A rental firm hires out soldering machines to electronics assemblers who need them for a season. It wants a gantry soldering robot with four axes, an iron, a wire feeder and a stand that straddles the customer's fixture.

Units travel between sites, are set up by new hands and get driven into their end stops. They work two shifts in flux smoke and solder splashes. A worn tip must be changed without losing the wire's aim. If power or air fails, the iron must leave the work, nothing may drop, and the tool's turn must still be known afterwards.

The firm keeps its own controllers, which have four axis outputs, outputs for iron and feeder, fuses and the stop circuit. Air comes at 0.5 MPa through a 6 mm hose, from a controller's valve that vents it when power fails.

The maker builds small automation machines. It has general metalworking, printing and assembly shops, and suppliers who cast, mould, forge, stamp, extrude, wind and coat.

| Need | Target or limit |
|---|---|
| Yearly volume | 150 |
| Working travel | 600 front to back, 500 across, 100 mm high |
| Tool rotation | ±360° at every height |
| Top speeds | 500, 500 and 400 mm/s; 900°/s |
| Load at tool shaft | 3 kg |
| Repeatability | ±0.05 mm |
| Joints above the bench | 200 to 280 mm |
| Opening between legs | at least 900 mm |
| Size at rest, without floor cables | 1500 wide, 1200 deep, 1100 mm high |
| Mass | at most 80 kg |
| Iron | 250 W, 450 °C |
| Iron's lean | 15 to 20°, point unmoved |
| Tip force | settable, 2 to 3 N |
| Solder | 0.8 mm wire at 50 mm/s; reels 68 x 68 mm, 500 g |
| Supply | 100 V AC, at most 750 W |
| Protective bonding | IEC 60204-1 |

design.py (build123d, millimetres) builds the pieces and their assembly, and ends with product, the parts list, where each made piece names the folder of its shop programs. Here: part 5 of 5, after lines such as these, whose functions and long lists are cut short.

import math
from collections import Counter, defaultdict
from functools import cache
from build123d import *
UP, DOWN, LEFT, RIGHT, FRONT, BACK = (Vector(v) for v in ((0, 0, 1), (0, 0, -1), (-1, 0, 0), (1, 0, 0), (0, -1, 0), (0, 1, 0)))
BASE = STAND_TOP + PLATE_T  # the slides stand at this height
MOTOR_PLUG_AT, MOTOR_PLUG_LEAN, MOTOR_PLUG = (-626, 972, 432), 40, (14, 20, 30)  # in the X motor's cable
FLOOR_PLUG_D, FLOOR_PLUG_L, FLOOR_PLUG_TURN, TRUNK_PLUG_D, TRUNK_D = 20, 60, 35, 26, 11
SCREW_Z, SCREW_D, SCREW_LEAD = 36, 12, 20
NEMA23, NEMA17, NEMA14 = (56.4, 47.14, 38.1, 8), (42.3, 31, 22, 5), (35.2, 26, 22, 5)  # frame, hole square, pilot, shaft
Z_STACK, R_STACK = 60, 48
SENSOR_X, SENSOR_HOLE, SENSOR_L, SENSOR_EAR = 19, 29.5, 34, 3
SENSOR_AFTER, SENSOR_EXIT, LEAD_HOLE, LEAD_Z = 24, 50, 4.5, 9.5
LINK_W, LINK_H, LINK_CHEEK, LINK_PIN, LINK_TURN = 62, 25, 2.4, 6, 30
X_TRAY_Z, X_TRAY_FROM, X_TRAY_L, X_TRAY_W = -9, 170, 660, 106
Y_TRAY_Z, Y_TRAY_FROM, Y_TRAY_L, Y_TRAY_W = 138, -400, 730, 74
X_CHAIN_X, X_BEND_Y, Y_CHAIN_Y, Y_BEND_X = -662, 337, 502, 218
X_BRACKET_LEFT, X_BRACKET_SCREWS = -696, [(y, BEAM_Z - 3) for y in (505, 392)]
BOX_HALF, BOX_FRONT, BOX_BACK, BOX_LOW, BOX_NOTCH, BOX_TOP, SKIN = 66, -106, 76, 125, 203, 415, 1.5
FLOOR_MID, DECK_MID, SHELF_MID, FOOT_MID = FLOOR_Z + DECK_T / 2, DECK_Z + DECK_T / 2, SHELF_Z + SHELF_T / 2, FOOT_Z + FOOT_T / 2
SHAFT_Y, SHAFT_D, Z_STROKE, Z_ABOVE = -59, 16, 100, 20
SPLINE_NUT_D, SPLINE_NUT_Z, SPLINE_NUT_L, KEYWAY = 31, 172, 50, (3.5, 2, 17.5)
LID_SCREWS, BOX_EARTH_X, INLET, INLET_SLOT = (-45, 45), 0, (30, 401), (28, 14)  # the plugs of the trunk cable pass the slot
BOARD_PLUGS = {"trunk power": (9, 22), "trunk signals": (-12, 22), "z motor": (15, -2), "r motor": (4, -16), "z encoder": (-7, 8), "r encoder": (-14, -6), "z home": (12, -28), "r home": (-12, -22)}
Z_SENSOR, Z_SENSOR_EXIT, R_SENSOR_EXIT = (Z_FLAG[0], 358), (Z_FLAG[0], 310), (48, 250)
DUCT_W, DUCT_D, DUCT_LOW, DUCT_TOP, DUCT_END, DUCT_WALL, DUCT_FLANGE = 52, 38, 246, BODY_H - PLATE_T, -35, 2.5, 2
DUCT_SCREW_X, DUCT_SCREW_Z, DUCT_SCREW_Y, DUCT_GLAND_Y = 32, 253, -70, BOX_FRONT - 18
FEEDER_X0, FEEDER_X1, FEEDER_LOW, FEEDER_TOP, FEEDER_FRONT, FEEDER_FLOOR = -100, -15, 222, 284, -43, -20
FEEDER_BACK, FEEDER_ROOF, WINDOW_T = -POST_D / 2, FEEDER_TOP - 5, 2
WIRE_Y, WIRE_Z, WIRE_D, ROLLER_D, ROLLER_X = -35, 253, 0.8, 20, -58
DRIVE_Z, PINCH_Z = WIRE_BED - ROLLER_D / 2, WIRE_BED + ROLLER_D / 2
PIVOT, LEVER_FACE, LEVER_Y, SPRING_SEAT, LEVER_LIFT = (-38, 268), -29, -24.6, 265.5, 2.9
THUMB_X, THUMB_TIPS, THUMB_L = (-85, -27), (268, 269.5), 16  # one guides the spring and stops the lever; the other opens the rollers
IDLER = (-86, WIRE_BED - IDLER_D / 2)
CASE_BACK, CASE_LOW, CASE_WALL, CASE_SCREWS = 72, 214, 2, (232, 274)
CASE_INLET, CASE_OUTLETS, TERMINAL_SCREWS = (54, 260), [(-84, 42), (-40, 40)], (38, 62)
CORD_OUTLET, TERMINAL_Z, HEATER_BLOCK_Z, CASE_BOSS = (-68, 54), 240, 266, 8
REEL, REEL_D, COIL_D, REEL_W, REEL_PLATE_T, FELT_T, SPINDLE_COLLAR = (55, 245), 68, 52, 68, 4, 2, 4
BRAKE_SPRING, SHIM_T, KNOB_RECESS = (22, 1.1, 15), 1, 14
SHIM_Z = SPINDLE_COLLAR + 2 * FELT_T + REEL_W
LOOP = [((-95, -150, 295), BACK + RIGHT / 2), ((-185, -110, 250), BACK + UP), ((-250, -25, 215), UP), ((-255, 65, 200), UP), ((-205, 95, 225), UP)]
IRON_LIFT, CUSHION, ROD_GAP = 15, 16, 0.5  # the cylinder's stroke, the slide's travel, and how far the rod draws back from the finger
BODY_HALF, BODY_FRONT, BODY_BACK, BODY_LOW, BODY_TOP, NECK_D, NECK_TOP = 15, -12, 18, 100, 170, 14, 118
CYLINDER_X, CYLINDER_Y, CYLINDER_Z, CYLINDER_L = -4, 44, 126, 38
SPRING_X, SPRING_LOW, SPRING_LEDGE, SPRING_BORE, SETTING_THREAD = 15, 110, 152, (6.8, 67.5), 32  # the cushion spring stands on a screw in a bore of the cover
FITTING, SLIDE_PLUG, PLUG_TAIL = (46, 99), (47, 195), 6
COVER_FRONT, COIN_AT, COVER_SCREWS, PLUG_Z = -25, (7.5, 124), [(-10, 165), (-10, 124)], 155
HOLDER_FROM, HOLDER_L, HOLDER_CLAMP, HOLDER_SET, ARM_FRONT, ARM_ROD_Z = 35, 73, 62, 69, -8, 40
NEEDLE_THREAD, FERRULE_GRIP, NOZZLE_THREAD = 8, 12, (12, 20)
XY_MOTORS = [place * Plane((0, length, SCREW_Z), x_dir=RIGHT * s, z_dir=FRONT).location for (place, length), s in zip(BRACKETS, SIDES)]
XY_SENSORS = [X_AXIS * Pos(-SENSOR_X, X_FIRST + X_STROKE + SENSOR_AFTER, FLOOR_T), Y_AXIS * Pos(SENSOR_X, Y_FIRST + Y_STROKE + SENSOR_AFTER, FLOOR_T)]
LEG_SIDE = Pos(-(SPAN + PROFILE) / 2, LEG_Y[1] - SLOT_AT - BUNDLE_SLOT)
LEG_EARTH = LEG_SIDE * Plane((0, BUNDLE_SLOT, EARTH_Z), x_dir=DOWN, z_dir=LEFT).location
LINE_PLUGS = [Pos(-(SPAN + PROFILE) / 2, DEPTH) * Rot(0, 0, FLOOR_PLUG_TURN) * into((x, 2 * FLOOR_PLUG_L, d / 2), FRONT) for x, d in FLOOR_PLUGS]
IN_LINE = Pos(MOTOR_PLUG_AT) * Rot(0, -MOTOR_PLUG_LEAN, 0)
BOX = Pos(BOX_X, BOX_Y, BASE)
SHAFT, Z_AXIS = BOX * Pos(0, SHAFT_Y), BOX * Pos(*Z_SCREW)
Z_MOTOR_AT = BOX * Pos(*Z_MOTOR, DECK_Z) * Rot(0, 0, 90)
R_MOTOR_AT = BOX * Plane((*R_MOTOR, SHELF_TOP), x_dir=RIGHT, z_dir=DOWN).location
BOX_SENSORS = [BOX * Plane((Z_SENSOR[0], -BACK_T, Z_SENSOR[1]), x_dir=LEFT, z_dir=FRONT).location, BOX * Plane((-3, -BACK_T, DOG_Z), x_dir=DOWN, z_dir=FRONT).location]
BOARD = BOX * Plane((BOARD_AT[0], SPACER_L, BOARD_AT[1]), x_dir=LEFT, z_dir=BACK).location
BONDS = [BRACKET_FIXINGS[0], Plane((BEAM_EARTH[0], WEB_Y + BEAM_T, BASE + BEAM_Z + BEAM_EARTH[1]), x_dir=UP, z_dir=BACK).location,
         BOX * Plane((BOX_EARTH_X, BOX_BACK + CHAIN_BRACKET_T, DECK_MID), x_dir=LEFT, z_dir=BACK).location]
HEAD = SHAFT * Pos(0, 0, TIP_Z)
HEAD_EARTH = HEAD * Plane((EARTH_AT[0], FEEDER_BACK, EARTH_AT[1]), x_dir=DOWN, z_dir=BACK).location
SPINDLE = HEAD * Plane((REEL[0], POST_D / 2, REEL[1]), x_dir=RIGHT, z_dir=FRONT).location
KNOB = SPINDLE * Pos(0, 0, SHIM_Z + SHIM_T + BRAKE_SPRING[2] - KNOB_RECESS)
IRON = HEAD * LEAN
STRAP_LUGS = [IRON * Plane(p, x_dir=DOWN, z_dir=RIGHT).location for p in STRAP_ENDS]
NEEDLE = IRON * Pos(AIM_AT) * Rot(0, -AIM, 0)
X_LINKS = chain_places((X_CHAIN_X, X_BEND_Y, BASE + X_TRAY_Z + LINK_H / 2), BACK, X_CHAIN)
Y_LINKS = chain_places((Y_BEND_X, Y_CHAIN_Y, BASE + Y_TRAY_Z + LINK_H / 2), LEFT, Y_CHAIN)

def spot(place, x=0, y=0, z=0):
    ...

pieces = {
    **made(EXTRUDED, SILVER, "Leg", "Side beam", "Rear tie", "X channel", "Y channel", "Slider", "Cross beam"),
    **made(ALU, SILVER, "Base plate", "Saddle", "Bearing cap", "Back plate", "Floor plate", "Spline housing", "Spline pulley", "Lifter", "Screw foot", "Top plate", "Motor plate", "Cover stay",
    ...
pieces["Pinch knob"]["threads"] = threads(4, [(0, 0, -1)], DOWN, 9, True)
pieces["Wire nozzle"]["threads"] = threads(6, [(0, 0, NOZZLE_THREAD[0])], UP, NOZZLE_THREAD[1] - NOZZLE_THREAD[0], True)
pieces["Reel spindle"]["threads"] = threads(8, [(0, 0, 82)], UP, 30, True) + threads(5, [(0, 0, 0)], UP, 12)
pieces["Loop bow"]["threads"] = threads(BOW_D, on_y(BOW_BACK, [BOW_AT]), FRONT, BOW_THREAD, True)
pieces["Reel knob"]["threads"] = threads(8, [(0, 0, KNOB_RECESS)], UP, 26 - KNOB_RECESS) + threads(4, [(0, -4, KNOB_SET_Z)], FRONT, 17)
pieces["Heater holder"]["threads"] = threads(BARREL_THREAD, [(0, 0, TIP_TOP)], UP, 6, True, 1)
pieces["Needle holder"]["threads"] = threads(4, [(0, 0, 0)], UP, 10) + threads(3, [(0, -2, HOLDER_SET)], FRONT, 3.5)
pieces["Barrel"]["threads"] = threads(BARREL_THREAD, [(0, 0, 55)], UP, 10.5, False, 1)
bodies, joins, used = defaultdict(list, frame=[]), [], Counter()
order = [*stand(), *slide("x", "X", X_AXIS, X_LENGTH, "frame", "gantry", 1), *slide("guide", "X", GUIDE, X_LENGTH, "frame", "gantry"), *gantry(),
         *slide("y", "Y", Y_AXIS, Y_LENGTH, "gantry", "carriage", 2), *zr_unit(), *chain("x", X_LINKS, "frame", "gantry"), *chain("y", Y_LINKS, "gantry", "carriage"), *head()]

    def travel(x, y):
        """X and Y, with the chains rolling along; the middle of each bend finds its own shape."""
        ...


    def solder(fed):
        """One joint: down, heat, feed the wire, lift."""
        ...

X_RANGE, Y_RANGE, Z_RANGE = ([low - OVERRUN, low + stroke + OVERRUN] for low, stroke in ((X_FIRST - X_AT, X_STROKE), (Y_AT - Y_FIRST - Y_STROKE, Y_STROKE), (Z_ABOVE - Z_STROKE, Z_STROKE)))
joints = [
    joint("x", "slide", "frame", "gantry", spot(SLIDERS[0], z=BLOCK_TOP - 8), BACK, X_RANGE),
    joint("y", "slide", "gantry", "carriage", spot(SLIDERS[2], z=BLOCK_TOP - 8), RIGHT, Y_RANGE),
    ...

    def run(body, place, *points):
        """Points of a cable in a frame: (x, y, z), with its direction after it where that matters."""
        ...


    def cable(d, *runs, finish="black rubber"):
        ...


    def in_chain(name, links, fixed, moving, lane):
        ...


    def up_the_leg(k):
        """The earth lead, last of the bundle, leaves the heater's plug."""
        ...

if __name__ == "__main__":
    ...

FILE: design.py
    def to_the_beam(k, lane):
        """From plug k up the leg and through the X chain."""
        return up_the_leg(k) + run("frame", Pos(X_CHAIN_X - lane, 0, BASE), (0, X_TRAY_FROM + X_TRAY_L + 30, X_TRAY_Z + LINK_H / 2, FRONT)) + in_chain("x", X_LINKS, "frame", "gantry", lane)

    def along_the_beam(lane):
        return run("gantry", Pos(0, 0, BASE), (Y_TRAY_FROM, Y_CHAIN_Y + lane, Y_TRAY_Z + 9, RIGHT)) + in_chain("y", Y_LINKS, "gantry", "carriage", -lane)

    def to_the_box(k, lane):
        """On behind the beam and through the Y chain."""
        return to_the_beam(k, lane) + run("gantry", Pos(0, 0, BASE), (X_CHAIN_X + 62, 570 + lane, 198, RIGHT)) + along_the_beam(lane)

    def to_the_head(k, lane, side):
        """Over the box, down the duct and in a hanging loop to the feeder's case."""
        y, z = CASE_INLET
        over = run("carriage", BOX, (-160, 100 + lane, 380 + lane, UP), (-70, 50 + side, BOX_TOP + 15 + side / 2), (side, DUCT_END, BOX_TOP + 20, FRONT), (side, BOX_FRONT - 20, BOX_TOP - 12, DOWN), (side, DUCT_GLAND_Y, DUCT_LOW + 6, DOWN), (side, DUCT_GLAND_Y, DUCT_LOW - 6, DOWN))
        loop = run("head", HEAD, *[tuple(Vector(at) + across.normalized() * side) for at, across in LOOP], (FEEDER_X0 - 20, y, z + side, RIGHT))
        return to_the_box(k, lane) + over + loop

    def plug(name):
        return run("carriage", BOARD, (*BOARD_PLUGS[name], 10, DOWN))

    def sensor_lead(body, place):
        return run(body, place, (0, SENSOR_L, 1.6, BACK))

    def lug_lead(body, place, size, way=RIGHT):
        return run(body, place, (size + 8, 0, 2, way))

    TERMINAL_X, TRUNK_END, EARTH_LANE, GREEN = FEEDER_X1 - CASE_WALL - 12, (INLET[0], BOX_BACK - 6, INLET[1], FRONT), 23.5, "#4a8a2c plastic"

    # Rails, all from the controllers, which hold their fuses, through the plugs behind the left rear leg; no plug fits the socket of another.
    # The stop button and its safety relay, also there, cut 48 V, 24 V drive (and with it the brakes, which close), the heater and the air valve (the iron springs up).
    #   48 V DC, 6.3 A:       X motor and Y motor, 2.8 A a phase, from the X and Y drivers: cables 1, 36 and 3 (0.75 mm2), with their encoders (5 V), home sensors (cables 2 and 4) and brakes (24 V drive, 0.4 A each)
    #   24 V DC drive, 6.3 A: Z motor, 3 A a phase, and R motor, 1.7 A, from their drivers, and Z brake, 0.2 A, through the brake output (diode and zener on the board):
    #                         trunk cable 5 (0.75 mm2) and its tail 28 to the junction board, then cables 6 and 7
    #   24 V DC, 0.5 A:       Z and R home sensors to their inputs (cables 9 and 10); 5 V: Z and R encoders, on screened differential pairs (cables 8 and 30); all through the trunk's tail 29 (0.25 mm2)
    #   100 V AC, 2.5 A:      heater from the soldering controller's switch, with thermocouple and earth: cable 11 (0.5 mm2), heater block, cord grip, cable 14, leads 15 to 18
    #   24 V DC, 1 A:         feed motor from the feeder driver, wire encoder and the slide's reed switch: cable 12, terminal block, cables 19 to 22
    #   Earth:                from the heater's plug to the stand (lead 26); to the X chain bracket, the beam and the box (leads 32 to 34); in cable 11 to the feeder's body (lead 27) and the heater's sheath;
    #                         strap 35 bridges the iron's guide
    #   Air, 0.5 MPa:         from the soldering controller's valve, which vents it when it has no power, to the iron's cylinder: hoses 13 and 31
    # The solder wire is 23 and 25, and its tube 24. The loop of 11 to 13 is R's take-up: one tied bundle of torsion cable (+-360 deg a metre) and hose, which the glands of duct and case
    # grip without twist when R stands at -180. It follows a whole turn of R either way, at every height of Z: clockwise it rides over the bow and winds round the post as an open
    # spiral, and the other way it passes over the case. Its ties are left off
    cables = [
        cable(7, up_the_leg(0), run("frame", IN_LINE, (0, 0, 0, UP))),
        cable(2.5, sensor_lead("frame", XY_SENSORS[0]), run("frame", XY_SENSORS[0], (-9, SENSOR_EXIT, 4, LEFT), (-25, SENSOR_EXIT, 4, LEFT), (-36, SENSOR_EXIT + 20, 8, BACK)), run("frame", XY_MOTORS[0], (52, 6, -20), (35.2, 6, -46, LEFT))),
        cable(7, to_the_beam(1, -20), run("gantry", Pos(X_CHAIN_X, 0, BASE), (47, 528, 205, RIGHT), (74, 500, 206, FRONT), (76, 458, 205, FRONT)), run("gantry", XY_MOTORS[1], (31, 0, -88, UP), (31, 0, -55, UP))),
        cable(2.5, sensor_lead("gantry", XY_SENSORS[1]), run("gantry", XY_SENSORS[1], (9, SENSOR_EXIT, 4, RIGHT), (25, SENSOR_EXIT, 4, RIGHT), (34, SENSOR_EXIT + 20, 8, BACK)), run("gantry", XY_MOTORS[1], (52, 0, -20), (35.2, 4, -46, LEFT))),
        cable(TRUNK_D, to_the_box(2, -10), run("carriage", BOX, (-152, 106, 361.5, LEFT + UP), (-163, 106, 388.5, UP), (-152, 107, 415.5, RIGHT + UP), (-125, 111, 426.5, RIGHT),
              (INLET[0] - 40, BOX_BACK + 46, INLET[1], RIGHT), (INLET[0] - 12, BOX_BACK + 34, INLET[1], RIGHT + FRONT), (INLET[0], BOX_BACK + 6, INLET[1], FRONT), TRUNK_END)),
        cable(5, run("carriage", Z_MOTOR_AT, (24.7, 0, 1 - Z_STACK, DOWN)), run("carriage", BOX, (-19, 65, 302, RIGHT), (13, 48, 326)), plug("z motor")),
        cable(5, run("carriage", R_MOTOR_AT, (28.2, 0, 7 - R_STACK, RIGHT)), run("carriage", BOX, (56, 46, 290, UP), (40, 50, 312, LEFT), (24, 34, 317, FRONT)), plug("r motor")),
        cable(4, run("carriage", Z_MOTOR_AT, (0, -NEMA17[0] / 2, -70, FRONT)), run("carriage", BOX, (4, 46, 311), (30, 46, 336)), plug("z encoder")),
        cable(2.5, sensor_lead("carriage", BOX_SENSORS[0]), run("carriage", BOX, (Z_SENSOR_EXIT[0], -4, Z_SENSOR_EXIT[1], BACK), (Z_SENSOR_EXIT[0], 18, Z_SENSOR_EXIT[1], BACK), (5, 29, 307, RIGHT)), plug("z home")),
        cable(2.5, sensor_lead("carriage", BOX_SENSORS[1]), run("carriage", BOX, (R_SENSOR_EXIT[0], -16, 222, UP), (R_SENSOR_EXIT[0], -4, R_SENSOR_EXIT[1], BACK), (R_SENSOR_EXIT[0] + 4, 24, 280, UP), (48, 32, 302)), plug("r home")),
        cable(7, to_the_head(3, 0, 9), run("head", HEAD, (TERMINAL_X, CASE_INLET[0], CASE_INLET[1] + 9, RIGHT))),
        cable(7, to_the_head(4, 10, 0), run("head", HEAD, (FEEDER_X0 + 4, *CASE_INLET, RIGHT), (TERMINAL_X, 48, TERMINAL_Z + 6, RIGHT))),
        cable(4, to_the_head(5, 19, -9), run("head", HEAD, (FEEDER_X0 + 2, CASE_INLET[0], CASE_INLET[1] - 9, RIGHT), (*CASE_OUTLETS[0], CASE_LOW, DOWN), (-90, 44, 140, DOWN)), run("head", IRON, (-50, *FITTING, RIGHT))),
        cable(5.5, run("head", HEAD, (TERMINAL_X, 63, HEATER_BLOCK_Z - 3, LEFT), (-56, 62, 254), (*CORD_OUTLET, CASE_LOW + 8, DOWN), (*CORD_OUTLET, CASE_LOW - 22, DOWN), (-76, 30, 170, FRONT), (-74, -22, 194), (-40, -48, 202, RIGHT)),
              run("iron", IRON, (-26, -92, 172), (0, COVER_FRONT - 42, PLUG_Z, BACK))),
        *[cable(1.4, run("iron", IRON, (x, COVER_FRONT + PLUG_TAIL, PLUG_Z, BACK), (x, -3, PLUG_Z - 14, DOWN), (x, 0, NECK_TOP, DOWN)), finish=colour + " rubber")
          for x, colour in ((-2.4, "brown"), (-0.8, "blue"), (0.8, "green"), (2.4, "yellow"))],  # live, neutral, earth, and the thermocouple's pair
        cable(3, run("head", HEAD, (TERMINAL_X, 38, TERMINAL_Z + 9, LEFT), (-46, 38, 266, UP), (-54, 27, 278.5, FRONT), (ROLLER_X, 15, DRIVE_Z + 24.6, DOWN))),
        cable(2.5, run("head", HEAD, (TERMINAL_X, 36, TERMINAL_Z + 2, LEFT), (-75, 32, 246), (IDLER[0] - 5, 4, IDLER[1], FRONT))),
        cable(3, run("head", HEAD, (TERMINAL_X, 40, TERMINAL_Z - 5, LEFT), (-40, 40, 224, DOWN), (*CASE_OUTLETS[1], CASE_LOW, DOWN), (-15, 62, 198, RIGHT), (60, 70, 216, RIGHT)), run("head", IRON, (62, 58, 205), (50, *SLIDE_PLUG, LEFT))),
        cable(2, run("head", IRON, (16, *SLIDE_PLUG, LEFT), (4, 53, 189), (CYLINDER_X + 3, 53.5, 172, DOWN), (CYLINDER_X + 3, 53.5, CYLINDER_Z + 26, DOWN))),
        cable(WIRE_D, run("head", HEAD, (REEL[0] - 8, WIRE_Y, REEL[1] + 25.4), (FEEDER_X1 + 14, WIRE_Y, WIRE_Z, LEFT), (FEEDER_X0 - 1, WIRE_Y, WIRE_Z, LEFT)), finish="steel"),
        cable(2.5, run("head", HEAD, (FEEDER_X0 - 1, WIRE_Y, WIRE_Z, LEFT), (FEEDER_X0 - 28, WIRE_Y, WIRE_Z, LEFT), (-228, -25, 205, DOWN)),
              run("iron", NEEDLE, (0, 0, HOLDER_FROM + HOLDER_L + 22, DOWN), (0, 0, HOLDER_FROM + NEEDLE_THREAD, DOWN)), finish="white plastic"),
        cable(WIRE_D, run("iron", NEEDLE, (0, 0, HOLDER_FROM + NEEDLE_THREAD, DOWN), (0, 0, 0.5, DOWN)), finish="steel"),
        cable(3, lug_lead("frame", LEG_EARTH, 6), run("frame", LEG_SIDE, (-14, 10, 8, BACK)), run("frame", LINE_PLUGS[3], (0, 0, 0, UP)), finish=GREEN),
        cable(2.5, lug_lead("head", HEAD_EARTH, 3), run("head", HEAD_EARTH, (21, 0, 12, UP)), run("head", HEAD, (TERMINAL_X + 3, TERMINAL_SCREWS[0] - 6, HEATER_BLOCK_Z - 3, BACK)), finish=GREEN),
        cable(6, run("carriage", BOX, TRUNK_END, (22, 44, DECK_MID - 3, DOWN + FRONT / 4)), plug("trunk power")),
        cable(5, run("carriage", BOX, TRUNK_END, (38, 44, DECK_MID - 3, DOWN + FRONT / 4)), plug("trunk signals")),
        cable(4, run("carriage", R_MOTOR_AT, (0, -NEMA17[0] / 2, -58, FRONT)), run("carriage", BOX, (23, 71, 296, RIGHT + UP / 2), (48, 62, 322), (44, 34, 327)), plug("r encoder")),
        cable(4, run("head", IRON, (CYLINDER_X - 12, *FITTING, RIGHT), (CYLINDER_X - 3.5, FITTING[0] - 1, FITTING[1] + 3.5, RIGHT + UP), (CYLINDER_X, CYLINDER_Y, FITTING[1] + 12, UP), (CYLINDER_X, CYLINDER_Y, CYLINDER_Z - 2, UP))),
        cable(3, to_the_beam(6, EARTH_LANE), run("gantry", Pos(X_BRACKET_LEFT, 0, BASE), (4, 552, 160, DOWN), (-2, 540, 98)), lug_lead("gantry", BONDS[0], 4, LEFT), finish=GREEN),
        cable(3, lug_lead("gantry", BONDS[0], 4), run("gantry", Pos(X_BRACKET_LEFT, 0, BASE), (20, 540, 88, RIGHT), (115, 515, 135), (136, 478, 146)), lug_lead("gantry", BONDS[1], 4, LEFT), finish=GREEN),
        cable(3, lug_lead("gantry", BONDS[1], 4), run("gantry", Pos(0, 0, BASE), (-530, 480, 152, RIGHT + BACK / 2)), along_the_beam(EARTH_LANE),
              run("carriage", BOX, (-160, 140, 378, UP), (-110, 135, 402, RIGHT), (-50, 95, DECK_MID + 6)), lug_lead("carriage", BONDS[2], 4, LEFT), finish=GREEN),
        cable(2, lug_lead("iron", STRAP_LUGS[0], 3), run("head", IRON, (27, 19, 128, BACK)), lug_lead("head", STRAP_LUGS[1], 3, LEFT), finish=GREEN),
        cable(7, run("frame", IN_LINE, (0, 0, MOTOR_PLUG[2], UP)),
              run("frame", XY_MOTORS[0], (122, 44, -74, FRONT), (78, -2, -68, LEFT), (52, 24, -63, BACK), (78, 50, -57, RIGHT), (104, 24, -52, FRONT), (78, -2, -49, LEFT), (35.2, -2, -49, LEFT)))]

    product = {
        "name": "Gantry soldering robot",
        "yearly": 150,
        "pieces": pieces,
        "bodies": dict(bodies),
        "joins": joins,
        "joints": joints,
        "stops": [
            {"joint": "x", "at": X_RANGE[0], "between": ["Slider-1", "X bumper-1"]}, {"joint": "x", "at": X_RANGE[1], "between": ["X ball nut-1", "X bumper-2"]},
            {"joint": "y", "at": Y_RANGE[1], "between": ["Slider-3", "Y bumper-1"]}, {"joint": "y", "at": Y_RANGE[0], "between": ["Y ball nut-1", "Y bumper-2"]},
            {"joint": "z", "at": Z_RANGE[0], "between": ["Lifter-1", "Z pad-1"]}, {"joint": "z", "at": Z_RANGE[1], "between": ["Lifter-1", "Z pad-2"]},
            *[{"joint": "iron", "at": at, "between": ["Piston rod-1", "Air cylinder-1"]} for at in (0, IRON_LIFT)],
            *[{"joint": "cushion", "at": at, "between": ["Lift finger-1", "Slide base-1"]} for at in (0, CUSHION)],
            {"joint": "pinch", "at": 0, "between": ["Pinch roller-1", "Drive roller-1"]}, {"joint": "pinch", "at": LEVER_LIFT, "between": ["Pinch lever-1", "Thumb screw-1"]}],
        "loops": [
            {"between": [f"x link {len(X_LINKS) - 2}", "gantry"], "at": X_LINKS[-1].position, "axis": RIGHT},
            {"between": [f"y link {len(Y_LINKS) - 2}", "carriage"], "at": Y_LINKS[-1].position, "axis": BACK},
            {"between": ["head", "spline nut"], "type": "slot", "at": spot(SHAFT, SHAFT_D / 2, 0, SPLINE_NUT_Z + SPLINE_NUT_L / 2), "axis": RIGHT, "along": UP}],  # the ball spline: shaft and nut turn as one, and the shaft slides on rows of balls
        "couples": [
            {"follows": "x screw", "drive": "x", "ratio": -360 / SCREW_LEAD, "between": ["X ball screw-1", "X ball nut-1"], "unit": True},
            {"follows": "y screw", "drive": "y", "ratio": 360 / SCREW_LEAD, "between": ["Y ball screw-1", "Y ball nut-1"], "unit": True},
            {"follows": "z screw", "drive": "z", "ratio": -360 / SCREW_LEAD, "between": ["Z ball screw-1", "Z ball nut-1"], "unit": True},
            {"follows": "z rotor", "drive": "z screw", "between": ["Z motor pulley-1", "Z screw pulley-1"], "belt": "Z belt-1"},
            {"follows": "r rotor", "drive": "spline nut", "between": ["R motor pulley-1", "Spline pulley-1"], "belt": "R belt-1"},
            {"follows": "pinch roller", "drive": "feed", "between": ["Pinch roller-1", "Drive roller-1"], "friction": True},  # through the wire between them, pinched with 22 N
            {"follows": "tyre", "drive": "encoder", "between": ["Tyre-1", "Encoder wheel-1"], "friction": True}],  # likewise, with 3 N
        # Air draws the rod back and lets the iron down. Without air, the cylinder's spring lifts the iron off the work.
        "followers": [{"joint": "cushion", "between": ["Lift finger-1", "Piston rod-1"], "toward": -1}],
        "springs": [
            # The cushion spring carries half of the iron's 5.1 N, so the tip presses with 2.6 N, and 0.08 N more a millimetre; its screw sets 1.8 to 3.4 N.
            {"copy": "Cushion spring-1", "from": ["head", spot(IRON, SPRING_X, CYLINDER_Y, SPRING_LOW)], "to": ["iron", spot(IRON, SPRING_X, CYLINDER_Y, BODY_TOP)]},
            {"copy": "Pinch spring-1", "from": ["head", spot(HEAD, THUMB_X[0], LEVER_Y, FEEDER_ROOF)], "to": ["pinch lever", spot(HEAD, THUMB_X[0], LEVER_Y, SPRING_SEAT)]},
            {"copy": "Brake spring-1", "from": ["head", spot(SPINDLE, z=SHIM_Z + SHIM_T)], "to": ["head", spot(KNOB, z=KNOB_RECESS)]}],
        "drives": [
            {"joint": "x", "by": ["Slide motor-1", "Slide rotor-1"], "rated": 125, "peak": 310, "speed": 500, "brake": True},
            {"joint": "y", "by": ["Slide motor-2", "Slide rotor-2"], "rated": 125, "peak": 310, "speed": 500, "brake": True},
            {"joint": "z", "by": ["Z motor-1", "Z rotor-1"], "rated": 100, "peak": 220, "speed": 400, "brake": True},  # 0.4 N m is left at 1200 rpm, which gives 113 N
            {"joint": "r", "by": ["R motor-1", "R rotor-1"], "rated": 1.2, "peak": 1.7, "speed": 900},
            {"joint": "iron", "by": ["Air cylinder-1", "Piston rod-1"], "rated": 8, "peak": 14, "speed": 150},  # its spring; the air pulls with 42 N
            {"joint": "feed", "by": ["Feed motor-1", "Feed rotor-1"], "rated": 0.1, "peak": 0.16, "speed": 290}],
        "tools": [{"on": "Head post-1", "at": HEAD.position, "payload_kg": 3}],
        "cables": cables,
        "order": order,
        "show": [
            {"move": {**travel(-160, 90), "z": -30, "r": -45, "iron": IRON_LIFT}, "seconds": 1}, *solder(140),
            {"move": {**travel(-10, -40), "r": 60}, "seconds": 0.7}, {"move": {**travel(150, -170), "r": 150}, "seconds": 0.7}, *solder(280),
            {"move": {**travel(0, 0), "z": 0, "r": 0, "iron": 0}, "seconds": 1}],
        "spec": {"grams": 62300, "volts": 100, "watts": 750, "hot": {"Tip-1": 450, "Heater-1": 450}},
    }
